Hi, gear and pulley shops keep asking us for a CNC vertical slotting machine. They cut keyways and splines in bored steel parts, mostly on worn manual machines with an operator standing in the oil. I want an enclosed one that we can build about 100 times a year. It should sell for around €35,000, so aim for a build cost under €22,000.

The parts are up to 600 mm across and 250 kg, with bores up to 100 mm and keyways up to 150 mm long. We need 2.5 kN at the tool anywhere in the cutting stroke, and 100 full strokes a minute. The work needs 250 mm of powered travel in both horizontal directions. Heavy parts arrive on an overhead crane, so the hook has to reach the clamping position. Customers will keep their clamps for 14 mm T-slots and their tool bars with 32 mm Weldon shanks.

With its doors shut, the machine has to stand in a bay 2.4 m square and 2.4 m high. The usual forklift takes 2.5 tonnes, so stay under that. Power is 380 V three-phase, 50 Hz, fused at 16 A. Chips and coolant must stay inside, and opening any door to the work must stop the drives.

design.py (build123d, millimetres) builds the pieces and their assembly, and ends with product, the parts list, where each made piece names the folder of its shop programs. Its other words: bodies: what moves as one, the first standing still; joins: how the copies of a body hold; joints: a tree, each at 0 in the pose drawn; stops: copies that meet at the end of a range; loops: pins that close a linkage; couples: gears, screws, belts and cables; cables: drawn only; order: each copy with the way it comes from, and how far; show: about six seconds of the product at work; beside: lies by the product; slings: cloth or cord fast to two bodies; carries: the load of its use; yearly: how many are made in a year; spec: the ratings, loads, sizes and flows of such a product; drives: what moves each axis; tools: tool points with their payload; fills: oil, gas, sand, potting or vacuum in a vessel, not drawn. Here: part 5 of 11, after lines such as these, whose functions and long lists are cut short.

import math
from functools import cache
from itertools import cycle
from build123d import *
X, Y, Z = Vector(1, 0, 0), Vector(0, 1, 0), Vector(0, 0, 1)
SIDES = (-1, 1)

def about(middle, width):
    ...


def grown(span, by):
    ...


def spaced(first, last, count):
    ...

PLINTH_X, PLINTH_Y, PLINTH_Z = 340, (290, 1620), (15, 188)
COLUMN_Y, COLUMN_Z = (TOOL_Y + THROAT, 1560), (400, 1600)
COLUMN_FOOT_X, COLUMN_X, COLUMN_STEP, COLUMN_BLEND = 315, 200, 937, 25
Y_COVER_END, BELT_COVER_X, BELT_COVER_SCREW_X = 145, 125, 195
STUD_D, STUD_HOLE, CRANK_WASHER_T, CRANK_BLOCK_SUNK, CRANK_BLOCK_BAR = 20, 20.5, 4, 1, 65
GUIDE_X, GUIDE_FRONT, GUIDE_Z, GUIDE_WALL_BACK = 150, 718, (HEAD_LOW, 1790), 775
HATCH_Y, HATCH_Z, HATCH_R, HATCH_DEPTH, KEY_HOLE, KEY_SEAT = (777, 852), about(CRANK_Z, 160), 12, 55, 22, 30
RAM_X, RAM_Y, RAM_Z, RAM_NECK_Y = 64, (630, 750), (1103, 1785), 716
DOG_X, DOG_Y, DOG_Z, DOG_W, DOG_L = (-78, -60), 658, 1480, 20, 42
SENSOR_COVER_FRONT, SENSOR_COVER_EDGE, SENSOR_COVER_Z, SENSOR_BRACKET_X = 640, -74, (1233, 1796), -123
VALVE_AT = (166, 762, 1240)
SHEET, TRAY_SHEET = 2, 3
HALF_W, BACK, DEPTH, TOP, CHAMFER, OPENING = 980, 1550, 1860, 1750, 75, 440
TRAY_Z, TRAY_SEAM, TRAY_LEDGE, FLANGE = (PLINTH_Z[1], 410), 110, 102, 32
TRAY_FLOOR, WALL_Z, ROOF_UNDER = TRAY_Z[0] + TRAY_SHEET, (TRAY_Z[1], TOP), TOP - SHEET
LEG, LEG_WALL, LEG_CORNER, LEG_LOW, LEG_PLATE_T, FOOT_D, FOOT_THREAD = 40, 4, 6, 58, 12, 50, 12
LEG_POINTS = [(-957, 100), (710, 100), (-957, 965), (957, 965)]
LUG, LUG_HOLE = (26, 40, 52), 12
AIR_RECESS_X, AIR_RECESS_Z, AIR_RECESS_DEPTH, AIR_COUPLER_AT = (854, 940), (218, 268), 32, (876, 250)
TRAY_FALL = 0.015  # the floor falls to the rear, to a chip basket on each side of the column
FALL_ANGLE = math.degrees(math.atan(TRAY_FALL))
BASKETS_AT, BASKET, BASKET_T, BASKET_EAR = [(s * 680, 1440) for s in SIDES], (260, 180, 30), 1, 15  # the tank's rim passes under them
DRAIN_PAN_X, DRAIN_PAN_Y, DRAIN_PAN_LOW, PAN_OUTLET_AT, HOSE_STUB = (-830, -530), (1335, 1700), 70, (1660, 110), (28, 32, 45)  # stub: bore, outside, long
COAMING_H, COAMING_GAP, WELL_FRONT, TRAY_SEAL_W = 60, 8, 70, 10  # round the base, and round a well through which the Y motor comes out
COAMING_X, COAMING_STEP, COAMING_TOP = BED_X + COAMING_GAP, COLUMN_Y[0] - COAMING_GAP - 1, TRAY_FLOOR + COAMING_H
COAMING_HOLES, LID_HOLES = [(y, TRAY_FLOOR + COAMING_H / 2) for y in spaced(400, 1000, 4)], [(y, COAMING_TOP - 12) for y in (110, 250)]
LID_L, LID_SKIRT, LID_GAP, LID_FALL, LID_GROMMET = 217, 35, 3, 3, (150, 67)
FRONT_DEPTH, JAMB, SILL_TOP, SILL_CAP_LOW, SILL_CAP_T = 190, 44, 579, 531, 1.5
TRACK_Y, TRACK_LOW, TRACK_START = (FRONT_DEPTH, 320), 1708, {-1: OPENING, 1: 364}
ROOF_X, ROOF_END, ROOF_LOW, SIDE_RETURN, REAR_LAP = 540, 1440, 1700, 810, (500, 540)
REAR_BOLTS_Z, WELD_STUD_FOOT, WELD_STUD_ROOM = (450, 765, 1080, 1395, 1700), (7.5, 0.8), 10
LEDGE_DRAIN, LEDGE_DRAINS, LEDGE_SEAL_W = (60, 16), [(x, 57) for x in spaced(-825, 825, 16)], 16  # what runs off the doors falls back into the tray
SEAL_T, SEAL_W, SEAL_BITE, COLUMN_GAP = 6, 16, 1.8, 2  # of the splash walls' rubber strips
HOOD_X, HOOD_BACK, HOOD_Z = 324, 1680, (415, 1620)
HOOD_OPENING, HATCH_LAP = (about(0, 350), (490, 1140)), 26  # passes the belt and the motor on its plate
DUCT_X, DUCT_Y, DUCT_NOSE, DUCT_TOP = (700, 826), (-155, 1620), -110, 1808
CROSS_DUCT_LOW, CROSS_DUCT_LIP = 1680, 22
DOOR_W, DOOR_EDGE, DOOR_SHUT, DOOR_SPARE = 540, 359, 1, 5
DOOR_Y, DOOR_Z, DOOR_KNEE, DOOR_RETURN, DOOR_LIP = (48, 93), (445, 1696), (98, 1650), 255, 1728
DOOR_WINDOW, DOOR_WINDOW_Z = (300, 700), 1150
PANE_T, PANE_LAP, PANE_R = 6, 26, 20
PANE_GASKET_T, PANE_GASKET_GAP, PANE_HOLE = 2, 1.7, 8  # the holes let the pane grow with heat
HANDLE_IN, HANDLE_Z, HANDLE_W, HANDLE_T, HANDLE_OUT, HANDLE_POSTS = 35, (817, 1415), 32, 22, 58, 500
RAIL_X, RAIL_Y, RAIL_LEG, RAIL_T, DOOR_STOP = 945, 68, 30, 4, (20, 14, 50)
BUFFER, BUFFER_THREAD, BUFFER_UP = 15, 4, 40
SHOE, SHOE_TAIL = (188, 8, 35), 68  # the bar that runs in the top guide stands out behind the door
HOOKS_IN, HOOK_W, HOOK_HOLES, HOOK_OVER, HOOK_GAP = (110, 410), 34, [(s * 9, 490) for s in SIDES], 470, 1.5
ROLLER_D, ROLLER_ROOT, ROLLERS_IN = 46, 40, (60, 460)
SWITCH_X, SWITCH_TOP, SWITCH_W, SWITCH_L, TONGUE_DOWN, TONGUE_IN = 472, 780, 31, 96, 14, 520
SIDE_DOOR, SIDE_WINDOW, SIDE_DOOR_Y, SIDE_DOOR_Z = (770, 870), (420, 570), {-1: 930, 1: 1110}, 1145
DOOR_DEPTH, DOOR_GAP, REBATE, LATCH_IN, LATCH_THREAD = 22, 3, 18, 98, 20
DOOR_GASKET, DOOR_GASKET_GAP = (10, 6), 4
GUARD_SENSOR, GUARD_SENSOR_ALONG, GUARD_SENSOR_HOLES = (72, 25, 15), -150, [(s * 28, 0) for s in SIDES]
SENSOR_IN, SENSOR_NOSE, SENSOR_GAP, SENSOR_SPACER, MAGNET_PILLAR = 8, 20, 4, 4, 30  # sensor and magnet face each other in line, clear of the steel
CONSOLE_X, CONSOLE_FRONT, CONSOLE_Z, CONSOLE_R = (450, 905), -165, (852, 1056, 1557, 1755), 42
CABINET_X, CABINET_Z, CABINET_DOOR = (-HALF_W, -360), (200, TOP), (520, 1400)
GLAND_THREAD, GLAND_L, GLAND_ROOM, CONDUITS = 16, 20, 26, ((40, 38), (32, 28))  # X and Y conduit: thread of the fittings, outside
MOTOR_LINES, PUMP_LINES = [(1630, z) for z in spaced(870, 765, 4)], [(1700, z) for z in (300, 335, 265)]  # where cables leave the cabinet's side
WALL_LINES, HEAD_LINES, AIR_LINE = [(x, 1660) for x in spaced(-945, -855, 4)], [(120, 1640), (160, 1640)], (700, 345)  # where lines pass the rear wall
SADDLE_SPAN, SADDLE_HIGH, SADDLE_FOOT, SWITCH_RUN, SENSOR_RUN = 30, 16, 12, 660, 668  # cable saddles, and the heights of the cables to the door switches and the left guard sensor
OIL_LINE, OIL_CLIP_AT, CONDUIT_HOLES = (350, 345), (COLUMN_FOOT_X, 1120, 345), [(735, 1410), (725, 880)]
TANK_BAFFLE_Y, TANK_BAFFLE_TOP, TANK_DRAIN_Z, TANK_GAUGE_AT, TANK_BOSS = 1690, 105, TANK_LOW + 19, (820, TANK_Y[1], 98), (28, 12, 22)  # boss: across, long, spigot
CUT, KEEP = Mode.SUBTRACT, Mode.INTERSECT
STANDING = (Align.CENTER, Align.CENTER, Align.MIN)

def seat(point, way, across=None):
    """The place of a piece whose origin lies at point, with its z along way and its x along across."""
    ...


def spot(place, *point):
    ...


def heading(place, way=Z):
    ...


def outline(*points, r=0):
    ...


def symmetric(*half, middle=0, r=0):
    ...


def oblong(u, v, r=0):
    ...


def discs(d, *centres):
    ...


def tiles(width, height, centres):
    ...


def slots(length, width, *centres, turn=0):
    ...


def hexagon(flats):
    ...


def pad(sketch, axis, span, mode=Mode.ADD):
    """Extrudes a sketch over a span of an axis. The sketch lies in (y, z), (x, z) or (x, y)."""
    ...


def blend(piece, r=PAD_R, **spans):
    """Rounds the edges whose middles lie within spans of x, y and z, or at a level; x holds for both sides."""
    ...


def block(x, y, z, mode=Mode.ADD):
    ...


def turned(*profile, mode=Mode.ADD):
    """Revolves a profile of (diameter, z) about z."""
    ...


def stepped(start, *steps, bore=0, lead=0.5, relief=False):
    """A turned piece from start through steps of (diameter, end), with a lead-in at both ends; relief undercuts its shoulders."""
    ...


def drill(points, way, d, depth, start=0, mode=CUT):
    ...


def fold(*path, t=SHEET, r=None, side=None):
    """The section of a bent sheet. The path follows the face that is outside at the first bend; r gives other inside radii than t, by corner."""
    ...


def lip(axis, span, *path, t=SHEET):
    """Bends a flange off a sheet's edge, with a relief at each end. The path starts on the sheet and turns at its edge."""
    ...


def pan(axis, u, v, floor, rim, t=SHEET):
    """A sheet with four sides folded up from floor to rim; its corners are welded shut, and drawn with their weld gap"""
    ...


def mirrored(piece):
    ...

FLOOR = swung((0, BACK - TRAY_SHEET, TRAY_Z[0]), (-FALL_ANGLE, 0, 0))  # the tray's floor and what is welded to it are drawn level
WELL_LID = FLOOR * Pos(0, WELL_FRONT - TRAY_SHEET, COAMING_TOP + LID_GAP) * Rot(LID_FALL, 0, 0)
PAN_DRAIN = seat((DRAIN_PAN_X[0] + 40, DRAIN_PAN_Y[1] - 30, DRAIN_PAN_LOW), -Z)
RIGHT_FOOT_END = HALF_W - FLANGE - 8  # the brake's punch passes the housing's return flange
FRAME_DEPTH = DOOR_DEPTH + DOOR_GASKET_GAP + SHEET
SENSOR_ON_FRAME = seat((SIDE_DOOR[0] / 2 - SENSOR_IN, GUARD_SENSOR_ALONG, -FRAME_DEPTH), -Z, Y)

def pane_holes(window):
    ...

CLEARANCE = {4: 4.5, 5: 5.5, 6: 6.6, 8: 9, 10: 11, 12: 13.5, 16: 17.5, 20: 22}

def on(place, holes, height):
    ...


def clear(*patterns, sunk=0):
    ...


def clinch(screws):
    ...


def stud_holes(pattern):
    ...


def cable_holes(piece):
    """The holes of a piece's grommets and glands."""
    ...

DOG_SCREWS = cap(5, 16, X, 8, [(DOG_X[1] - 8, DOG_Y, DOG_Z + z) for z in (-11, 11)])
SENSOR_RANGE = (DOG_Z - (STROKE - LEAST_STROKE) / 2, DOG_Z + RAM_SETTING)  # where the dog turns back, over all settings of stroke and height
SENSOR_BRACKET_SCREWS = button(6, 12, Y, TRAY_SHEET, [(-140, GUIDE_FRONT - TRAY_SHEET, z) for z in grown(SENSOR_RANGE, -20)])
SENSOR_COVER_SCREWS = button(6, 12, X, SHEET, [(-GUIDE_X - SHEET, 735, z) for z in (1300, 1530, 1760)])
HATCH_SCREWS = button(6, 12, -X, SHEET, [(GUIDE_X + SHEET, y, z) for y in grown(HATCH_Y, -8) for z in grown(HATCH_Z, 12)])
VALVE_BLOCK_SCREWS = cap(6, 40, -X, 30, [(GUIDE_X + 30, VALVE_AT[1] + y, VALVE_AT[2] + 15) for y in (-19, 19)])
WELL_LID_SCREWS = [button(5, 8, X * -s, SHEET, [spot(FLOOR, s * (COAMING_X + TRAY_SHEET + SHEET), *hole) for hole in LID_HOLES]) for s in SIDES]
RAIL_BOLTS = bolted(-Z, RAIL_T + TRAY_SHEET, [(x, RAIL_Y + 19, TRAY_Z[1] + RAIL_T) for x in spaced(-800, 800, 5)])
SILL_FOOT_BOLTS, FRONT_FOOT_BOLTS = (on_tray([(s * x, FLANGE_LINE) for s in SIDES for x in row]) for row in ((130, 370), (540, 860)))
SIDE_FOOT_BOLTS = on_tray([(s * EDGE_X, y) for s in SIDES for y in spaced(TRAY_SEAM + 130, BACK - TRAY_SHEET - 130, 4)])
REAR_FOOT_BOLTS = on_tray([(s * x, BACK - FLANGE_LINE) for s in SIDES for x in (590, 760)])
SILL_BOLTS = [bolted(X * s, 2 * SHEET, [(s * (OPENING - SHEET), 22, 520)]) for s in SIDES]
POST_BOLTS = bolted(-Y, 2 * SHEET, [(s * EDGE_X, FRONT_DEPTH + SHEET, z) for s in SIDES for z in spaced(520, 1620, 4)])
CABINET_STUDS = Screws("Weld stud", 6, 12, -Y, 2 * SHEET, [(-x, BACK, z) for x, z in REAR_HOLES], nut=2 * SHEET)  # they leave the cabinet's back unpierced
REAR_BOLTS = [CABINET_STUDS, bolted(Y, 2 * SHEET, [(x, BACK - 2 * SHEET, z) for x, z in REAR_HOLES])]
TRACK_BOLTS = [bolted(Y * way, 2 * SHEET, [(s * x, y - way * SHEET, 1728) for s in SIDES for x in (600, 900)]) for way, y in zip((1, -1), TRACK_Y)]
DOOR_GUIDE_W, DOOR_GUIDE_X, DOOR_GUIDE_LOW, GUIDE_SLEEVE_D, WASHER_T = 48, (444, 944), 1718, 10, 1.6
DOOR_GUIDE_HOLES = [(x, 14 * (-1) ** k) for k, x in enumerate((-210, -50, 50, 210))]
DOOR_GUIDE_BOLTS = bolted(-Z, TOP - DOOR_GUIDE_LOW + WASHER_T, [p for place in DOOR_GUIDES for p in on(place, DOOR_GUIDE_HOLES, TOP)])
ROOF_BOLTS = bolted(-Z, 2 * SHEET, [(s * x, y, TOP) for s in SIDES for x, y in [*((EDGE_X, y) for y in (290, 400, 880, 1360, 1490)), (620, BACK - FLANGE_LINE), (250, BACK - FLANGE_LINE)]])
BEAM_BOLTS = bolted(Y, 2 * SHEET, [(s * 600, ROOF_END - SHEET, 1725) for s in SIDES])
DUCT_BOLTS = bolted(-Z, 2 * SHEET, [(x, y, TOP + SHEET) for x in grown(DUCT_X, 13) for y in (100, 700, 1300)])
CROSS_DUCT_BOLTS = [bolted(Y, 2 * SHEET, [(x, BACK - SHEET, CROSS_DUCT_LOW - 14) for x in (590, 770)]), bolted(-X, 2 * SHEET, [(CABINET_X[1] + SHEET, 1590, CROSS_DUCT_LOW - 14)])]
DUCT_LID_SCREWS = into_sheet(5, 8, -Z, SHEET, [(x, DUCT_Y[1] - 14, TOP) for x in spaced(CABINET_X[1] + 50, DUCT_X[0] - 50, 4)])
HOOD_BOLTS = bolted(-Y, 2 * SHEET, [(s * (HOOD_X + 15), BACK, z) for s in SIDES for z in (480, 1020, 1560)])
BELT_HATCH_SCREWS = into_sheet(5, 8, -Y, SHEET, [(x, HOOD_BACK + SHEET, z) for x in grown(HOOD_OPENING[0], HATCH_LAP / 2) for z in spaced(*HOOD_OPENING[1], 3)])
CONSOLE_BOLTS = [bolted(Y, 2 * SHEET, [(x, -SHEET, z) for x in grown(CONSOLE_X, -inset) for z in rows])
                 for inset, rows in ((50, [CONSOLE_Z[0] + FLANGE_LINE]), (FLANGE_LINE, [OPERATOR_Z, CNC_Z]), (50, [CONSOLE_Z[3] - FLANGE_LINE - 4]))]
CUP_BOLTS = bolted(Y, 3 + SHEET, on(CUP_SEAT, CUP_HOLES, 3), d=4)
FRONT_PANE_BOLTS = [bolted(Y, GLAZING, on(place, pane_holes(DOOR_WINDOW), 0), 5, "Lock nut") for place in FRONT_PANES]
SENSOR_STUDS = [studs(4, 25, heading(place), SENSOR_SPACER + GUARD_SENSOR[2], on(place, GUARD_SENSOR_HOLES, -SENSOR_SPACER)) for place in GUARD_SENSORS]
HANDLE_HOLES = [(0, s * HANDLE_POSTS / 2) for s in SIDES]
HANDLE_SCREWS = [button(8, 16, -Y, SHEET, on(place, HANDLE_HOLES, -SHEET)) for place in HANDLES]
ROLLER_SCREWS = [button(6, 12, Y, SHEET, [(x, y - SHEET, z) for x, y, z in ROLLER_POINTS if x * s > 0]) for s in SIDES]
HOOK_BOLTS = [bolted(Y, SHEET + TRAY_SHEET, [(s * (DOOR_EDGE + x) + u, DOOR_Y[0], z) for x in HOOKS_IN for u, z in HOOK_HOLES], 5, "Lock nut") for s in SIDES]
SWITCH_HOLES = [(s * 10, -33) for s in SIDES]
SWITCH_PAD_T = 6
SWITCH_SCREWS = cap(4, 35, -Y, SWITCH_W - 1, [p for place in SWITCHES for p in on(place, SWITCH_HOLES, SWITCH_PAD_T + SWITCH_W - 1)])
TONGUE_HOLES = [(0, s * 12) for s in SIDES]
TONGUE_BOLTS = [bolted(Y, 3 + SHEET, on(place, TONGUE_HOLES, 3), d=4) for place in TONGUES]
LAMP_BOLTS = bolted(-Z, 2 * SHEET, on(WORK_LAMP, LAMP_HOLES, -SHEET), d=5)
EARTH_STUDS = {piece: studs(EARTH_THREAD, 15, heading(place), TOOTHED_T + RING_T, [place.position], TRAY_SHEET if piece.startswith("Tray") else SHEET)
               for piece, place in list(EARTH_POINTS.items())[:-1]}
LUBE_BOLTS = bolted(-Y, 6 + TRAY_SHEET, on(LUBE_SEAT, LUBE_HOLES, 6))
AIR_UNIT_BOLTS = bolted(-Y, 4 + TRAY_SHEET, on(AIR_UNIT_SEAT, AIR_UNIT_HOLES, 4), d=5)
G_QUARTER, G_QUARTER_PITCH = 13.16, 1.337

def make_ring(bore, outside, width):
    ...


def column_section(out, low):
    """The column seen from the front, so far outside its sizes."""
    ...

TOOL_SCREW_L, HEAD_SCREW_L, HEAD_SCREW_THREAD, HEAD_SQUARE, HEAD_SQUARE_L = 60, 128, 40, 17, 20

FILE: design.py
def make_head_screw():
    collar, end = (56, 16), 46
    with BuildPart() as screw:
        stepped(-HEAD_SCREW_L, (STUD_D, 0), collar, (22, end), lead=1.5)
        pad(discs(30) - tiles(HEAD_SQUARE, HEAD_SQUARE, [(0, 0)]), "z", (end - HEAD_SQUARE_L, end), CUT)
    return screw.part


def make_ram_dog():
    with BuildPart() as dog:
        block(DOG_X, about(DOG_Y, DOG_W), about(DOG_Z, DOG_L))
        clear(DOG_SCREWS, sunk=DOG_X[1] - DOG_X[0])
    return dog.part


def make_sensor_bracket():  # the sensor is set along its slot to the top of the stroke
    (low, high), wide = SENSOR_RANGE, 12.5
    with BuildPart() as bracket:
        pad(fold((-GUIDE_X + 1, GUIDE_FRONT), (SENSOR_BRACKET_X, GUIDE_FRONT), (SENSOR_BRACKET_X, DOG_Y - 14), t=TRAY_SHEET), "z", grown(SENSOR_RANGE, 18))
        pad(slots(high - low + wide, wide, (DOG_Y, (low + high) / 2), turn=90), "x", (SENSOR_BRACKET_X - TRAY_SHEET, SENSOR_BRACKET_X), CUT)
        clear(SENSOR_BRACKET_SCREWS)
    return bracket.part


SENSOR_L = 56


def make_proximity_switch():
    with BuildPart() as switch:
        stepped(-SENSOR_L - 8, (9, -SENSOR_L), (12, 0))
    return switch.part


def make_sensor_cover():
    with BuildPart() as cover:
        pad(fold((-GUIDE_X - SHEET, RAM_Y[1]), (-GUIDE_X - SHEET, SENSOR_COVER_FRONT), (SENSOR_COVER_EDGE, SENSOR_COVER_FRONT)), "z", SENSOR_COVER_Z)
        clear(SENSOR_COVER_SCREWS)
    return cover.part


def make_crank_hatch():
    with BuildPart() as hatch:
        pad(oblong(grown(HATCH_Y, 17), grown(HATCH_Z, 22), 6), "x", (GUIDE_X, GUIDE_X + SHEET))
        clear(HATCH_SCREWS)
    return hatch.part


VALVE_BLOCK_H, VALVE_L, VALVE_BORE, BALL_D, BALL_AT, STEM_D = 30, 50, 7, 11, (0, 0, -22), 5


def make_valve_block():
    with BuildPart() as holder:
        block((GUIDE_X, GUIDE_X + VALVE_BLOCK_SCREWS.grip), about(VALVE_AT[1], 54), (VALVE_AT[2], VALVE_AT[2] + VALVE_BLOCK_H))
        drill([VALVE_AT], Z, G_QUARTER, VALVE_BLOCK_H)
        clear(VALVE_BLOCK_SCREWS)
    return holder.part


def make_hose_tail(thread):
    with BuildPart() as tail:
        stepped(-10, (thread, 0), (thread + 5, 7), (10, 30), bore=7)
    return tail.part


def make_coolant_valve():
    with BuildPart() as valve:
        stepped(-VALVE_L, (16, 0), (G_QUARTER, 10))
        for span in ((-VALVE_L, 10 - VALVE_L), (-8, 0)):
            pad(hexagon(17), "z", span)
        drill([BALL_AT], X, 10, 17, mode=Mode.ADD)
        drill([(0, 0, -VALVE_L)], Z, VALVE_BORE, VALVE_L + 10)
        drill([(0, 0, -VALVE_L)], Z, G_QUARTER, 9)
        drill([BALL_AT], X, STEM_D + 0.1, 17)
        with Locations(seat(BALL_AT, Z, -X)):
            Sphere(BALL_D / 2 + 0.1, mode=CUT)
    return valve.part


def make_valve_lever():
    with BuildPart() as lever:
        with Locations(seat((0, 0, 0), Z, -X)):
            Sphere(BALL_D / 2)
        pad(discs(STEM_D), "x", (0, 18))
        pad(slots(26, 8, (0, -4), turn=90), "x", (17.2, 22))
        pad(discs(VALVE_BORE), "z", about(0, BALL_D), CUT)
    return lever.part


NOZZLE_PATH = [(0, 0, 0), (8, 0, -36), (44, 0, -58), (72, 0, -42), (62, 0, -5), (46, 0, 28), (38, 0, 56)]  # from the valve's outlet


@cache
def nozzle_line():
    return Edge.make_spline([Vector(p) for p in NOZZLE_PATH], tangents=[-Z, Vector(-0.4, 0, 1)])


LINK_R, HOSE_BORE, NOZZLE_L, NOZZLE_BORE = 10, 6, 42, 3


def hose_joints():
    return [nozzle_line() @ t for t in spaced(0.07, 1, 15)]


def make_hose_connector():
    first = hose_joints()[0]
    with BuildPart() as connector:
        stepped(-10, (16, 0), (G_QUARTER, 8), lead=0)
        pad(hexagon(18), "z", (-7, 0))
        pad(discs(HOSE_BORE + 2), "z", (-10, 8), CUT)
        with Locations(seat(first, Y)):
            Sphere(LINK_R, mode=CUT)
    return connector.part


def make_jointed_hose():
    joints = hose_joints()
    way = [Vector(), *joints, joints[-1] + (nozzle_line() % 1) * LINK_R]
    with BuildPart() as hose:
        with Locations(*[seat(p, Y) for p in joints]):
            Sphere(LINK_R)
            Sphere(LINK_R / 2, mode=CUT)
        for a, b in zip(way, way[1:]):
            with Locations(seat(a, b - a, Y)):
                Cylinder(HOSE_BORE / 2, (b - a).length + 1, align=STANDING, mode=CUT)
    return hose.part


def make_nozzle():
    with BuildPart() as nozzle:
        turned((0, 4), (21, 4), (18, 16), (6, NOZZLE_L), (0, NOZZLE_L))
        Sphere(LINK_R, mode=CUT)
        Cone(HOSE_BORE / 2 + 1, NOZZLE_BORE / 2, NOZZLE_L, align=STANDING, mode=CUT)
    return nozzle.part


# ---------------------------------------------------------------- tray
COAMING_PATH = [(0, WELL_FRONT), (COAMING_X, WELL_FRONT), (COAMING_X, COAMING_STEP), (COLUMN_FOOT_X + COAMING_GAP, COAMING_STEP)]
LEDGE_X, BACK_NOTCH = (CHAMFER - HALF_W + 8, HALF_W - 12), 5


def make_tray_floor():
    t, rear, span = TRAY_SHEET, BACK - TRAY_SHEET, (TRAY_Z[0], TRAY_FLOOR)
    corner, front = CHAMFER + t * math.tan(math.radians(22.5)) - t, rear - (rear - t) * math.hypot(1, TRAY_FALL)
    with BuildPart() as floor:
        pad(outline((t - HALF_W, front + corner), (corner + t - HALF_W, front), (HALF_W - t, front), (HALF_W - t, rear), (t - HALF_W, rear)), "z", span)
        fillet([e for e in floor.edges().filter_by(Axis.Z) if e.center().Y < TRAY_SEAM], t)
        pad(symmetric(*COAMING_PATH[1:], (COAMING_PATH[-1][0], DEPTH), r=t), "z", span, CUT)
        for x, y in BASKETS_AT:
            pad(oblong(about(x, BASKET[0] + 3), about(y, BASKET[1] + 2), 2), "z", span, CUT)
    return floor.part


@cache
def make_coaming_right():
    with BuildPart() as coaming:
        pad(fold(*COAMING_PATH, (COAMING_PATH[-1][0], BACK), t=TRAY_SHEET, side=-1), "z", (TRAY_FLOOR, COAMING_TOP))
        split(bisect_by=Plane(FLOOR.inverse() * seat((0, BACK - TRAY_SHEET, 0), -Y)))  # cut to the floor's fall, and seal-welded to the tray's back
        pad(discs(CLEARANCE[8], *COAMING_HOLES) + discs(WELL_LID_SCREWS[0].d, *LID_HOLES), "x", (COAMING_X, COAMING_X + TRAY_SHEET), CUT)
    return coaming.part


def make_coaming_left():
    return mirrored(make_coaming_right())


def make_well_lid():  # it sheds forward, and laps down over the coaming
    half, front, notch = COAMING_X + TRAY_SHEET + SHEET, -LID_GAP - SHEET, Y_COVER_END - WELL_FRONT - 2
    with BuildPart() as lid:
        pad(fold((-half, -LID_SKIRT), (-half, SHEET), (half, SHEET), (half, -LID_SKIRT)), "y", (front, LID_L))
        lip("x", about(0, 2 * (half - 3 * SHEET)), (LID_L, SHEET), (front, SHEET), (front, -LID_SKIRT))
        pad(oblong(about(0, 2 * BELT_COVER_X + 2), (notch, 2 * LID_L), 5) + discs(35, LID_GROMMET), "z", (0, SHEET), CUT)
        for screws in WELL_LID_SCREWS:
            drill([spot(WELL_LID.inverse(), *point) for point in screws.points], screws.way, CLEARANCE[screws.d], SHEET)
    return lid.part


def make_chip_basket():  # its slots are narrower than the nozzle's bore
    (long, wide, deep), t = BASKET, BASKET_T
    with BuildPart() as basket:
        pan("z", about(0, long), about(0, wide), -deep, t, t)
        block(about(0, long - 2 * t), about(0, wide), (-t, t), CUT)
        for s in SIDES:
            lip("y", about(0, wide), (s * (long / 2 - t), -deep), (s * (long / 2 - t), t), (s * (long / 2 + BASKET_EAR), t), t=t)
        pad(slots(68, 2, *[(x, y) for x in (-76, 0, 76) for y in spaced(-72, 72, 17)]), "z", (-deep, t - deep), CUT)
    return basket.part


def boss_holes(*drains):
    for place in drains:
        drill([place.position], -heading(place), TANK_BOSS[2] + 0.4, SHEET)


def make_drain_pan():  # under the left basket; fines settle below its outlet
    with BuildPart() as box:
        pan("z", DRAIN_PAN_X, DRAIN_PAN_Y, DRAIN_PAN_LOW, TRAY_Z[0])
        drill([(DRAIN_PAN_X[1], *PAN_OUTLET_AT)], -X, HOSE_STUB[0], SHEET)
        boss_holes(PAN_DRAIN)
    return box.part


def make_hose_stub():
    return make_ring(*HOSE_STUB)


def make_tray_seal():  # squeezed between the coaming's rim and one side of the base
    w, (bed, step), (foot, _), ends = TRAY_SEAL_W, *COAMING_PATH[2:], (PLINTH_Y[0], BACK - TRAY_SHEET)
    with BuildPart() as seal:
        pad(outline((bed, ends[0]), (bed, step), (foot, step), (foot, ends[1]), (foot - w, ends[1]), (foot - w, step + w), (bed - w, step + w), (bed - w, ends[0])), "z", about(0, w))
        for r, x, y in ((2 * TRAY_SHEET, bed, step), (2 * TRAY_SHEET + w, bed - w, step + w), (TRAY_SHEET, foot, step)):
            blend(seal, r, x=x, y=y)
    return seal.part


def make_tray_front():
    with BuildPart() as wall:
        pad(fold((-HALF_W, TRAY_SEAM), (-HALF_W, CHAMFER), (CHAMFER - HALF_W, 0), (HALF_W, 0), (HALF_W, TRAY_SEAM), t=TRAY_SHEET), "z", TRAY_Z)
        lip("x", LEDGE_X, (0, TRAY_Z[0]), (0, TRAY_Z[1]), (TRAY_LEDGE, TRAY_Z[1]), t=TRAY_SHEET)
        pad(oblong(AIR_RECESS_X, AIR_RECESS_Z, 2), "y", (0, TRAY_SHEET), CUT)
        pad(slots(*LEDGE_DRAIN, *LEDGE_DRAINS), "z", (TRAY_Z[1] - TRAY_SHEET, TRAY_Z[1]), CUT)
        clear(RAIL_BOLTS, SILL_FOOT_BOLTS, FRONT_FOOT_BOLTS)
    return wall.part


def make_ledge_seal():  # shuts the joint under the front panels' feet, and lies flush with them
    cheeks = tiles(SHEET, 2 * JAMB, [(s * (OPENING + SHEET / 2), 0) for s in SIDES])
    past_foot = oblong((RIGHT_FOOT_END + SEAL_T, LEDGE_X[1]), (SHEET, FLANGE))
    with BuildPart() as seal:
        pad(oblong(LEDGE_X, (FLANGE, FLANGE + LEDGE_SEAL_W)) + past_foot - cheeks, "z", (TRAY_Z[1], TRAY_Z[1] + SHEET))
    return seal.part


def make_corner_seal():  # stops the bend relief at the end of a panel's foot
    with BuildPart() as seal:
        pad(outline((SHEET, -TRAY_SHEET / 2), (2 * TRAY_SHEET, 0), (SEAL_W, 0), (SEAL_W, SEAL_T), (SHEET + SEAL_T, SEAL_W), (SHEET, SEAL_W)), "x", about(0, SEAL_T))
    return seal.part


def make_base_seal():  # between the base and the tray's back, from the tray seal up to the column's
    inner, outer, flange, bend = COLUMN_FOOT_X - SEAL_BITE, COLUMN_FOOT_X + SEAL_W, COLUMN_FOOT_X + COLUMN_GAP + BACK_NOTCH, TRAY_Z[1] - 2 * TRAY_SHEET
    with BuildPart() as seal:
        pad(outline((inner, COAMING_TOP), (outer, COAMING_TOP), (outer, bend), (flange, bend), (flange, TRAY_Z[1]), (inner, TRAY_Z[1])), "y", about(0, SEAL_T))
    return seal.part


def make_tray_side():
    with BuildPart() as wall:
        pad(fold((HALF_W, TRAY_Z[0]), (HALF_W, TRAY_Z[1]), (HALF_W - FLANGE, TRAY_Z[1]), t=TRAY_SHEET), "y", (TRAY_SEAM, BACK - TRAY_SHEET))
        clear(SIDE_FOOT_BOLTS)
    return wall.part


def make_tray_back(s):
    start, proud = s * (COLUMN_FOOT_X + COLUMN_GAP), 8
    with BuildPart() as wall:
        block((start, s * (HALF_W + proud)), (BACK - TRAY_SHEET, BACK), TRAY_Z)
        block((start, start + s * BACK_NOTCH), (BACK - TRAY_SHEET, BACK), (COLUMN_Z[0] - 2, TRAY_Z[1]), CUT)  # passes the column's draft
        lip("x", (start + s * BACK_NOTCH, s * (HALF_W - FLANGE - 2)), (BACK, TRAY_Z[0]), (BACK, TRAY_Z[1]), (BACK - FLANGE, TRAY_Z[1]), t=TRAY_SHEET)
        cable_holes("Tray back right")
        stud_holes(EARTH_STUDS["Tray back right-1"])
        clear(REAR_FOOT_BOLTS, LUBE_BOLTS, AIR_UNIT_BOLTS)
    return wall.part


def make_tray_back_left():
    return make_tray_back(-1)


def make_tray_back_right():
    return make_tray_back(1)


AIR_COUPLER = seat((AIR_COUPLER_AT[0], AIR_RECESS_DEPTH, AIR_COUPLER_AT[1]), -Y)


def make_air_recess():
    with BuildPart() as recess:
        pan("y", grown(AIR_RECESS_X, SHEET), grown(AIR_RECESS_Z, SHEET), AIR_RECESS_DEPTH + SHEET, TRAY_SHEET)
        drill([AIR_COUPLER.position], Y, 13.5, SHEET)
    return recess.part


def make_tube_leg(top, slant=0):
    with BuildPart() as leg:
        with BuildSketch():
            RectangleRounded(LEG, LEG, LEG_CORNER)
            RectangleRounded(LEG - 2 * LEG_WALL, LEG - 2 * LEG_WALL, LEG_CORNER - LEG_WALL, mode=CUT)
        extrude(amount=top - LEG_LOW)
        split(bisect_by=Plane(Pos(0, 0, top - LEG_LOW - LEG_PLATE_T) * Rot(-slant, 0, 0)), keep=Keep.BOTTOM)
    return leg.part


FRONT_LEG_TOP, LEG_TOP = (TRAY_Z[0] + (BACK - TRAY_SHEET - y) * TRAY_FALL for _, y in LEG_POINTS[::2])


def make_front_leg():
    return make_tube_leg(FRONT_LEG_TOP, FALL_ANGLE)


def make_leg():
    return make_tube_leg(LEG_TOP, FALL_ANGLE)


def make_leg_plate():
    with BuildPart() as plate:
        pad(oblong(about(0, LEG), about(0, LEG), LEG_CORNER), "z", (0, LEG_PLATE_T))
        pad(discs(FOOT_THREAD), "z", (0, LEG_PLATE_T), CUT)
    return plate.part


def make_lashing_lug():
    with BuildPart() as lug:
        Box(*LUG, align=STANDING)
        pad(discs(LUG_HOLE), "z", (0, LUG[2]), CUT)  # takes the bolt of the shipping skid
    return lug.part


FOOT_TOP = 95


def make_levelling_foot():
    with BuildPart() as foot:
        turned((0, 0), (FOOT_D, 0), (FOOT_D, 13), (FOOT_D - 10, 18), (FOOT_THREAD, 20), (FOOT_THREAD, FOOT_TOP), (0, FOOT_TOP))
        pad(hexagon(18), "z", (19, 31))
    return foot.part


# ---------------------------------------------------------------- panels
# The panels' feet and laps, and the rubber strips, are bedded in oil-resistant polyurethane sealant
POST_X = HALF_W - FLANGE
CHEEK_END, CHEEK_LOW, WIPER_FRONT = FRONT_DEPTH - SHEET, DOOR_Z[1] + 7, 111


def finish_front(s, foot_end):
    """The door's way through a front housing's cheek, its foot flange and its holes."""
    pad(outline((JAMB, TRAY_Z[1]), (JAMB, DOOR_KNEE[1] + 5), (DOOR_KNEE[0] - 2, CHEEK_LOW), (FRONT_DEPTH, CHEEK_LOW), (FRONT_DEPTH, TRAY_Z[1])), "x", (s * OPENING, s * (OPENING + SHEET)), CUT)
    lip("x", (s * (OPENING + 8), s * foot_end), (0, TOP), (0, TRAY_Z[1]), (FLANGE, TRAY_Z[1]))
    clear(FRONT_FOOT_BOLTS, POST_BOLTS, *SILL_BOLTS)


def mitre(face, along, short):
    """Trims the left front's top corner square to a slanted face, so far short of the mitre; along points to the waste."""
    corner, slope = Vector(CHAMFER - HALF_W, 0, TOP - CHAMFER), Vector(-1, 1, 1)
    with BuildSketch(Plane(corner, slope, face)) as waste:
        with Locations((0, -along * short)):
            Rectangle(2 * CHAMFER, CHAMFER, align=(Align.MIN, Align.MIN if along > 0 else Align.MAX))
    extrude(waste.sketch, amount=2 * SHEET, both=True, mode=CUT)


def make_front_housing_left():
    knee, corner = TOP - CHAMFER, CHAMFER - HALF_W
    with BuildPart() as housing:
        pad(fold((-OPENING, CHEEK_END), (-OPENING, 0), (corner, 0), (-HALF_W, CHAMFER), (-HALF_W, FRONT_DEPTH), (-POST_X, FRONT_DEPTH)), "z", WALL_Z)
        pad(outline((0, knee), (CHAMFER, TOP), (0, TOP)), "x", (corner, -OPENING), CUT)
        pad(outline((-OPENING, 0), (corner, 0), (corner - SHEET, SHEET), (corner, 2 * SHEET), (-OPENING, 2 * SHEET)), "z", (knee, TOP), CUT)
        mitre(-X - Y, -1, 0)
        finish_front(-1, -corner - 6)
    return housing.part


def make_front_top_left():
    with BuildPart() as top:
        pad(fold((SHEET / 2, TOP - CHAMFER + SHEET / 2), (CHAMFER, TOP), (FRONT_DEPTH, TOP), (FRONT_DEPTH, TRACK_LOW)), "x", (SHEET - HALF_W, -OPENING - SHEET))
        mitre(Z - Y, 1, SHEET)
        block((-HALF_W, 2 * SHEET - HALF_W), (0, CHAMFER + 2 * SHEET), WALL_Z, CUT)
        block((-HALF_W, 4 - POST_X), (FRONT_DEPTH - 5, FRONT_DEPTH), WALL_Z, CUT)
        clear(TRACK_BOLTS[0])
    return top.part


def make_front_housing_right():
    with BuildPart() as housing:
        pad(fold((OPENING, CHEEK_END), (OPENING, 0), (HALF_W, 0), (HALF_W, FRONT_DEPTH), (POST_X, FRONT_DEPTH)), "z", WALL_Z)
        finish_front(1, RIGHT_FOOT_END)
        cable_holes("Front housing right")
        clear(CUP_BOLTS, *CONSOLE_BOLTS)
    return housing.part


def make_front_top_right():
    with BuildPart() as top:
        pad(oblong(grown((OPENING, HALF_W), -SHEET), (SHEET, FRONT_DEPTH - 5), SHEET), "z", (ROOF_UNDER, TOP))
        pad(fold((FLANGE, TOP), (FRONT_DEPTH, TOP), (FRONT_DEPTH, TRACK_LOW)), "x", (OPENING + SHEET, POST_X - 4))
        clear(TRACK_BOLTS[0], DUCT_BOLTS)
    return top.part


def make_door_wiper():
    with BuildPart() as wiper:
        pad(oblong((WIPER_FRONT, CHEEK_END), (DOOR_Z[1] + 1, ROOF_UNDER), 4), "x", about(0, 3))
    return wiper.part


def make_switch_pad():
    with BuildPart() as plate:
        block(about(0, 40), about(SWITCH_HOLES[0][1], 60), (0, SWITCH_PAD_T))
        pad(discs(4, *SWITCH_HOLES), "z", (0, SWITCH_PAD_T), CUT)
    return plate.part


def make_sill():
    with BuildPart() as sill:
        pad(fold((FLANGE, TRAY_Z[1]), (0, TRAY_Z[1]), (0, SILL_TOP), (JAMB, SILL_TOP), (JAMB, SILL_TOP - 18)), "x", (-OPENING, OPENING))
        for s in SIDES:
            lip("z", (TRAY_Z[1] + 8, SILL_TOP - 22), (0, 0), (s * OPENING, 0), (s * OPENING, JAMB - 5))
        clear(SILL_FOOT_BOLTS, *SILL_BOLTS)
    return sill.part


def make_sill_cap():
    t = SILL_CAP_T
    with BuildPart() as strip:
        pad(fold((-t, SILL_CAP_LOW), (-t, SILL_TOP + t), (JAMB, SILL_TOP + t), t=t), "x", (0.5 - OPENING, OPENING - 0.5))
    return strip.part


def gland_window():
    """The glands pass through both splash walls, and seal on the cabinet's own sheet."""
    (first, z), (last, _) = WALL_LINES[0], WALL_LINES[-1]
    pad(slots(last - first + GLAND_ROOM, GLAND_ROOM, ((first + last) / 2, z)), "y", (BACK - 2 * SHEET, BACK), CUT)

def make_side_wall(s):
    x, along = s * HALF_W, (FRONT_DEPTH + 8, BACK - 10)
    with BuildPart() as wall:
        pad(fold((s * POST_X, FRONT_DEPTH), (x, FRONT_DEPTH), (x, BACK - SHEET), (s * SIDE_RETURN, BACK - SHEET)), "z", (TRAY_Z[1], ROOF_UNDER))
        for z in (TRAY_Z[1], ROOF_UNDER):
            lip("y", along, (x, SIDE_DOOR_Z), (x, z), (s * POST_X, z))
        pad(oblong(about(SIDE_DOOR_Y[s], SIDE_DOOR[0] + 2 * DOOR_GAP), about(SIDE_DOOR_Z, SIDE_DOOR[1] + 2 * DOOR_GAP), 2), "x", (x - s * SHEET, x), CUT)
        gland_window()
        clear(SIDE_FOOT_BOLTS, POST_BOLTS, ROOF_BOLTS, *REAR_BOLTS)
    return wall.part


def make_side_wall_left():
    return make_side_wall(-1)


def make_side_wall_right():
    return make_side_wall(1)


def make_rear_wall(s):
    with BuildPart() as wall:
        block((s * REAR_LAP[0], s * (HALF_W - SHEET)), (BACK - SHEET, BACK), (TRAY_Z[1], ROOF_UNDER))
        for z in (TRAY_Z[1], ROOF_UNDER):
            lip("x", (s * (REAR_LAP[1] + 6), s * (SIDE_RETURN - 6)), (BACK, SIDE_DOOR_Z), (BACK, z), (BACK - FLANGE, z))
        gland_window()
        drill(CABINET_STUDS.points, -Y, WELD_STUD_ROOM, SHEET)
        clear(REAR_FOOT_BOLTS, ROOF_BOLTS, CROSS_DUCT_BOLTS[0], *REAR_BOLTS)
    return wall.part


def make_rear_wall_left():
    return make_rear_wall(-1)


def make_rear_wall_right():
    return make_rear_wall(1)


def round_column(gap):
    return [(COLUMN_FOOT_X + gap, COLUMN_STEP + gap), (COLUMN_X + COLUMN_BLEND + gap / 2, COLUMN_STEP + gap), (COLUMN_X + gap, COLUMN_STEP + COLUMN_BLEND + gap / 2), (COLUMN_X + gap, COLUMN_Z[1] + gap)]


def make_column_seal():  # on the splash wall's wet face; it is pressed against one half of the column, and runs on along the wall's foot
    low, foot = TRAY_Z[1], TRAY_Z[1] + SEAL_W
    frame = outline((0, low), (REAR_LAP[1], low), (REAR_LAP[1], foot), (COLUMN_FOOT_X + SEAL_W, foot), *round_column(SEAL_W), (0, COLUMN_Z[1] + SEAL_W))
    with BuildPart() as seal:
        pad(frame - column_section(-SEAL_BITE, COLUMN_Z[0]), "y", about(0, SEAL_T))
    return seal.part


def make_rear_wall_middle():
    face = BACK - SHEET
    with BuildPart() as wall:
        pad(fold((face, TRAY_Z[1]), (face, ROOF_UNDER), (BACK - FLANGE, ROOF_UNDER)), "x", (-REAR_LAP[1], REAR_LAP[1]))
        pad(symmetric((COLUMN_FOOT_X + COLUMN_GAP, TRAY_Z[1]), *round_column(COLUMN_GAP)), "y", (face - SHEET, face), CUT)
        cable_holes("Rear wall middle")
        clear(ROOF_BOLTS, HOOD_BOLTS, *REAR_BOLTS)
    return wall.part


def make_rear_beam():
    with BuildPart() as beam:
        block((SHEET - HALF_W, HALF_W - SHEET), (ROOF_END, BACK - SHEET), (ROOF_UNDER, TOP))
        lip("x", (4 - POST_X, POST_X - 4), (BACK, TOP), (ROOF_END, TOP), (ROOF_END, ROOF_LOW))
        clear(ROOF_BOLTS, BEAM_BOLTS)
    return beam.part


def make_roof(s):
    with BuildPart() as roof:
        pad(fold((s * ROOF_X, ROOF_LOW), (s * ROOF_X, TOP), (s * (HALF_W - SHEET), TOP)), "y", (TRACK_Y[1], ROOF_END))
        for y in (TRACK_Y[1], ROOF_END):
            lip("x", (s * (ROOF_X + 8), s * (POST_X - 4)), (BACK / 2, TOP), (y, TOP), (y, TRACK_LOW))
        for (thread, _), at in zip(CONDUITS, CONDUIT_HOLES):
            pad(discs(thread + 0.5, at), "z", (ROOF_UNDER, TOP), CUT)
        cable_holes("Roof right")
        stud_holes(EARTH_STUDS["Roof right-1"])
        clear(ROOF_BOLTS, BEAM_BOLTS, TRACK_BOLTS[1], DUCT_BOLTS, LAMP_BOLTS)
    return roof.part


def make_roof_left():
    return make_roof(-1)


def make_roof_right():
    return make_roof(1)


def make_door_track(s):
    front, back = TRACK_Y
    start, end = s * TRACK_START[s], s * (HALF_W - SHEET)
    with BuildPart() as track:
        pad(fold((front, TRACK_LOW), (front, TOP), (back, TOP), (back, TRACK_LOW)), "x", (start, end))
        for y in ((front, front + 5), (back - 5, back)):
            block((s * (POST_X - 4), end), y, (TRACK_LOW, TOP), CUT)
        lip("y", grown(TRACK_Y, -6), (end, TOP), (start, TOP), (start, TRACK_LOW))
        block((start, start + s * SHEET), about(DOOR_RETURN + SHEET / 2, GUIDE_SLOT_W + 4), (TRACK_LOW, GUIDE_SLOT_TOP + 1), CUT)
        clear(ROOF_BOLTS, DOOR_GUIDE_BOLTS, *TRACK_BOLTS)
    return track.part


def make_door_track_left():
    return make_door_track(-1)


def make_door_track_right():
    return make_door_track(1)


GUIDE_SLOT_W, GUIDE_SLOT_TOP = SHOE[1] + 1, DOOR_Z[1] + SHOE[2] + 4


def make_door_guide():
    long = DOOR_GUIDE_X[1] - DOOR_GUIDE_X[0]
    with BuildPart() as guide:
        block(about(0, long), about(0, DOOR_GUIDE_W), (DOOR_GUIDE_LOW, ROOF_UNDER))
        block(about(0, long), about(0, GUIDE_SLOT_W), (DOOR_GUIDE_LOW, GUIDE_SLOT_TOP), CUT)
        pad(discs(GUIDE_SLEEVE_D + 0.2, *DOOR_GUIDE_HOLES), "z", (DOOR_GUIDE_LOW, ROOF_UNDER), CUT)
    return guide.part


def make_door_rail():
    y, z = RAIL_Y, TRAY_Z[1]
    with BuildPart() as rail:
        pad(outline((y, z), (y + RAIL_LEG, z), (y + RAIL_LEG, z + RAIL_T), (y + RAIL_T, z + RAIL_T), (y + RAIL_T, z + RAIL_LEG), (y, z + RAIL_LEG)), "x", (-RAIL_X, RAIL_X))
        clear(RAIL_BOLTS)
    return rail.part


def make_door_stop():
    with BuildPart() as stop:
        Box(*DOOR_STOP, align=STANDING)
        pad(discs(BUFFER_THREAD, (0, BUFFER_UP)), "x", about(0, DOOR_STOP[0]), CUT)
    return stop.part


def make_door_buffer():
    with BuildPart() as buffer:
        stepped(-10, (BUFFER_THREAD, 0), (BUFFER, BUFFER))
    return buffer.part


def make_cable_saddle():
    half = [(SADDLE_SPAN / 2 + SHEET + SADDLE_FOOT, 0), (SADDLE_SPAN / 2, 0), (SADDLE_SPAN / 2, SADDLE_HIGH)]
    with BuildPart() as saddle:
        pad(fold(*half, *[(-y, z) for y, z in reversed(half)]), "x", about(0, SADDLE_FOOT))
    return saddle.part


DUCT_KNEE = DUCT_TOP - (DUCT_NOSE - DUCT_Y[0])


def make_roof_duct():
    left, right = grown(DUCT_X, -SHEET)
    front, back = DUCT_Y
    with BuildPart() as duct:
        pad(fold((left - 28, TOP), (left, TOP), (left, DUCT_TOP - SHEET), (right, DUCT_TOP - SHEET), (right, TOP), (right + 28, TOP)), "y", DUCT_Y)
        block(grown(DUCT_X, 30), (front, 10), (TOP, CONSOLE_Z[3]), CUT)
        pad(outline((front, DUCT_KNEE), (DUCT_NOSE, DUCT_TOP), (front, DUCT_TOP)), "x", DUCT_X, CUT)
        block(DUCT_X, (front, DUCT_NOSE + 1), (DUCT_TOP - 2 * SHEET, DUCT_TOP), CUT)
        lip("x", grown(DUCT_X, -6), (0, DUCT_TOP), (back, DUCT_TOP), (back, TOP))
        clear(DUCT_BOLTS)
    return duct.part


def make_duct_nose():
    with BuildPart() as nose:
        pad(fold((DUCT_NOSE - 0.5, DUCT_TOP - 0.5), (DUCT_Y[0], DUCT_KNEE), (DUCT_Y[0], TOP - 5)), "x", grown(DUCT_X, -SHEET))
    return nose.part


def make_cross_duct():
    floor, back, end = CROSS_DUCT_LOW + SHEET, DUCT_Y[1] - SHEET, CABINET_X[1]
    with BuildPart() as duct:
        pad(fold((BACK, floor - 30), (BACK, floor), (back, floor), (back, ROOF_UNDER - SHEET), (back - CROSS_DUCT_LIP, ROOF_UNDER - SHEET)), "x", (end, DUCT_X[1]))
        block(DUCT_X, (BACK, back - 3 * SHEET), (ROOF_UNDER - SHEET, TOP), CUT)
        lip("y", (BACK + 15, back - 8), (0, floor), (end, floor), (end, floor - 30))
        clear(*CROSS_DUCT_BOLTS)
        clinch(DUCT_LID_SCREWS)
    return duct.part


def make_duct_end():
    with BuildPart() as end:
        pad(oblong((BACK, DUCT_Y[1] - SHEET), (CROSS_DUCT_LOW + SHEET, ROOF_UNDER - SHEET), SHEET), "x", (DUCT_X[1] - SHEET, DUCT_X[1]))
    return end.part


def make_duct_lid():
    with BuildPart() as lid:
        block((CABINET_X[1], DUCT_X[0]), (BACK - SHEET, DUCT_Y[1]), (ROOF_UNDER, TOP))
        clear(DUCT_LID_SCREWS)
    return lid.part


def make_belt_hood():
    rim, (low, high), gap = BACK - SHEET, grown(HOOD_Z, -20), grown((MOTOR_LINES[-1][1], MOTOR_LINES[0][1]), 20)  # the gap passes the cabinet's glands
    with BuildPart() as hood:
        pan("y", (-HOOD_X, HOOD_X), HOOD_Z, HOOD_BACK, rim)
        for s, span in ((-1, (low, gap[0])), (-1, (gap[1], high)), (1, (low, high))):
            lip("z", span, (s * (HOOD_X - SHEET), HOOD_BACK), (s * (HOOD_X - SHEET), rim), (s * (HOOD_X + 28), rim))
        block((SHEET - HOOD_X, HOOD_X - SHEET), (rim, COLUMN_Y[1] + 3), (HOOD_Z[0], HOOD_Z[0] + SHEET), CUT)
        pad(slots(80, 6, *[(s * 260, z) for s in SIDES for z in spaced(660, 920, 14)]) + oblong(*HOOD_OPENING, 10), "y", (HOOD_BACK - SHEET, HOOD_BACK), CUT)
        cable_holes("Belt hood")
        clinch(BELT_HATCH_SCREWS)
        clear(HOOD_BOLTS)
    return hood.part


def make_belt_hatch():  # opens on the belt, its jack screw, the motor and the oil drain
    with BuildPart() as hatch:
        pad(oblong(*[grown(span, HATCH_LAP) for span in HOOD_OPENING], 10), "y", (HOOD_BACK, HOOD_BACK + SHEET))
        clear(BELT_HATCH_SCREWS)
    return hatch.part


# ---------------------------------------------------------------- doors
DOOR_FLANGE_TOP = DOOR_KNEE[1] - 20
SHOE_X, SHOE_Y = about(DOOR_EDGE + DOOR_W + SHOE_TAIL - SHOE[0] / 2, SHOE[0]), about(DOOR_RETURN + SHEET / 2, SHOE[1])


@cache
def make_door_right():
    front, back = DOOR_Y
    across, middle = (DOOR_EDGE, DOOR_EDGE + DOOR_W), DOOR_EDGE + DOOR_W / 2
    with BuildPart() as door:
        pad(fold((front, DOOR_Z[0]), (front, DOOR_KNEE[1]), (DOOR_KNEE[0], DOOR_Z[1]), (DOOR_RETURN, DOOR_Z[1]), (DOOR_RETURN, DOOR_LIP)), "x", across)
        block((SHOE_X[0] - 3, across[1]), grown(SHOE_Y, 2), (DOOR_Z[1] - SHEET, DOOR_LIP), CUT)  # a flat seat for the shoe
        block((SHOE_X[0], across[1]), grown(SHOE_Y, 2), (DOOR_Z[1] - SHEET, DOOR_Z[1]))
        for x in across:
            lip("z", (DOOR_Z[0], DOOR_FLANGE_TOP), (middle, front), (x, front), (x, back))
        pad(oblong(about(middle, DOOR_WINDOW[0]), about(DOOR_WINDOW_Z, DOOR_WINDOW[1]), PANE_R), "y", (front, front + SHEET), CUT)
        clear(FRONT_PANE_BOLTS[1], HANDLE_SCREWS[1], ROLLER_SCREWS[1], TONGUE_BOLTS[1], HOOK_BOLTS[1])
    return door.part


def make_door_left():
    return mirrored(make_door_right())


def make_door_shoe():
    with BuildPart() as shoe:
        Box(*SHOE)
    return shoe.part


def make_door_hook():  # reaches under the tray's ledge, so that the rollers can't leave the rail
    skin, behind, under = DOOR_Y[0] + SHEET, TRAY_LEDGE + 5, TRAY_Z[1] - TRAY_SHEET - HOOK_GAP
    with BuildPart() as hook:
        pad(fold((skin, HOOK_HOLES[0][1] + 10), (skin, HOOK_OVER), (behind, HOOK_OVER), (behind, under), (TRAY_LEDGE - 8, under), t=TRAY_SHEET), "x", about(0, HOOK_W))
        pad(discs(CLEARANCE[5], *HOOK_HOLES), "y", (skin, skin + TRAY_SHEET), CUT)
    return hook.part


def make_door_edge_seal():  # on the left door's meeting edge
    with BuildPart() as seal:
        block((-DOOR_EDGE, 3 - DOOR_EDGE), about(sum(DOOR_Y) / 2, 20), (DOOR_Z[0], DOOR_FLANGE_TOP))
    return seal.part


def make_door_cheek():
    front, under, low = DOOR_Y[0] + SHEET, DOOR_Z[1] - SHEET, DOOR_Z[1] - 33
    with BuildPart() as cheek:
        pad(outline((front, DOOR_FLANGE_TOP), (front, DOOR_KNEE[1] - 2), (front + 1, DOOR_KNEE[1]), (DOOR_KNEE[0], under - 0.8), (DOOR_KNEE[0] + 2, under), (DOOR_RETURN, under),
                    (DOOR_RETURN, low), (DOOR_Y[1] + 28, low), (DOOR_Y[1], low - 26), (DOOR_Y[1], DOOR_FLANGE_TOP)), "x", about(0, SHEET))
    return cheek.part


def make_glazing(window, deep, t, hollow=True):
    """One layer of a window, t thick, that begins so deep behind the door's skin."""
    span = (-SHEET - deep - t, -SHEET - deep)
    with BuildPart() as layer:
        pad(oblong(*[about(0, size + 2 * PANE_LAP) for size in window], 8), "z", span)
        if hollow:
            pad(oblong(*[about(0, size) for size in window], PANE_R), "z", span, CUT)
        pad(discs(CLEARANCE[5] if hollow else PANE_HOLE, *pane_holes(window)), "z", span, CUT)
    return layer.part


def make_front_pane_gasket():
    return make_glazing(DOOR_WINDOW, 0, PANE_GASKET_T)


def make_front_pane():
    return make_glazing(DOOR_WINDOW, PANE_GASKET_GAP, PANE_T, hollow=False)


def make_front_pane_frame():
    return make_glazing(DOOR_WINDOW, PANE_GASKET_GAP + PANE_T, SHEET)


def make_side_pane_gasket():
    return make_glazing(SIDE_WINDOW, 0, PANE_GASKET_T)


def make_side_pane():
    return make_glazing(SIDE_WINDOW, PANE_GASKET_GAP, PANE_T, hollow=False)


def make_side_pane_frame():
    return make_glazing(SIDE_WINDOW, PANE_GASKET_GAP + PANE_T, SHEET)


HANDLE_ALONG, INLAY_W, INLAY_T = about(0, HANDLE_Z[1] - HANDLE_Z[0]), 13, 3


def make_handle():
    with BuildPart() as handle:
        pad(oblong(about(0, HANDLE_W), (HANDLE_OUT - HANDLE_T, HANDLE_OUT), 9), "y", HANDLE_ALONG)
        pad(discs(20, *HANDLE_HOLES), "z", (0, HANDLE_OUT - HANDLE_T / 2))
        block(about(0, INLAY_W), HANDLE_ALONG, (HANDLE_OUT - INLAY_T, HANDLE_OUT), CUT)
        pad(discs(8, *HANDLE_HOLES), "z", (0, 18), CUT)
    return handle.part


def make_handle_grip():
    with BuildPart() as grip:
        block(about(0, INLAY_W), HANDLE_ALONG, (HANDLE_OUT - INLAY_T, HANDLE_OUT + 0.5))
    return grip.part


def make_door_roller():
    groove = grown((RAIL_Y - DOOR_Y[0] - SHEET, RAIL_Y + RAIL_T - DOOR_Y[0] - SHEET), 0.25)
    with BuildPart() as roller:
        stepped(0, (16, groove[0] - 4), (ROLLER_D, groove[0]), (ROLLER_ROOT, groove[1]), (ROLLER_D, groove[1] + 4))
        pad(discs(6), "z", (0, 13), CUT)
    return roller.part


TONGUE_Y = SHEET + SWITCH_PAD_T + 15


def make_door_switch():
    with BuildPart() as switch:
        pad(oblong(about(0, SWITCH_W), (-SWITCH_L, 0), 2), "z", (0, SWITCH_SCREWS.grip))
        block(about(0, SWITCH_W), about(-TONGUE_DOWN, 17), about(TONGUE_Y - SHEET - SWITCH_PAD_T, 4), CUT)
        pad(discs(4.3, *SWITCH_HOLES), "z", (0, SWITCH_W), CUT)
    return switch.part


def make_switch_tongue():
    blade = about(DOOR_Y[0] - TONGUE_Y, 3)
    with BuildPart() as tongue:
        block(about(0, 16), about(0, 36), (0, 3))
        block(about(0, 3), about(0, 14), (3, blade[1]))
        block((SWITCH_X - 6 - DOOR_SHUT - TONGUE_IN, 0), about(0, 14), blade)
        pad(discs(4.5, *TONGUE_HOLES), "z", (0, 3), CUT)
    return tongue.part


# A hinged door and its frame lie behind z = 0, the outside of their wall; x points from the hinges to the latch.
def make_door_frame(size):
    with BuildPart() as frame:
        pan("z", *[about(0, n + 2 * (DOOR_GAP + SHEET)) for n in size], -FRAME_DEPTH, -SHEET)
        pad(oblong(*[about(0, n - 2 * REBATE) for n in size], 5), "z", (-FRAME_DEPTH, SHEET - FRAME_DEPTH), CUT)
    return frame.part


def make_door_gasket(size):  # the door's rim presses into it
    (wide, high), rebate = DOOR_GASKET, SHEET - FRAME_DEPTH
    with BuildPart() as gasket:
        block(*[about(0, n + SHEET) for n in size], (rebate, rebate + high))
        block(*[about(0, n + SHEET - 2 * wide) for n in size], (rebate, rebate + high), CUT)
    return gasket.part


def make_guard_sensor():  # and its magnet
    long, wide, high = GUARD_SENSOR
    with BuildPart() as sensor:
        pad(oblong(about(0, long), (-SENSOR_NOSE, wide - SENSOR_NOSE), 3), "z", (0, high))
        pad(discs(CLEARANCE[4], *GUARD_SENSOR_HOLES), "z", (0, high), CUT)
    return sensor.part


def make_side_door_frame():
    with BuildPart() as frame:
        add(make_door_frame(SIDE_DOOR))
        drill(on(SENSOR_ON_FRAME, GUARD_SENSOR_HOLES, 0), Z, SENSOR_STUDS[0].d, SHEET)
    return frame.part


def make_cabinet_door_frame():
    return make_door_frame(CABINET_DOOR)


def door_leaf(size):
    pan("z", *[about(0, n) for n in size], 0, -DOOR_DEPTH)
    pad(discs(LATCH_THREAD + 0.3, (size[0] / 2 - LATCH_IN, 0)), "z", (-SHEET, 0), CUT)
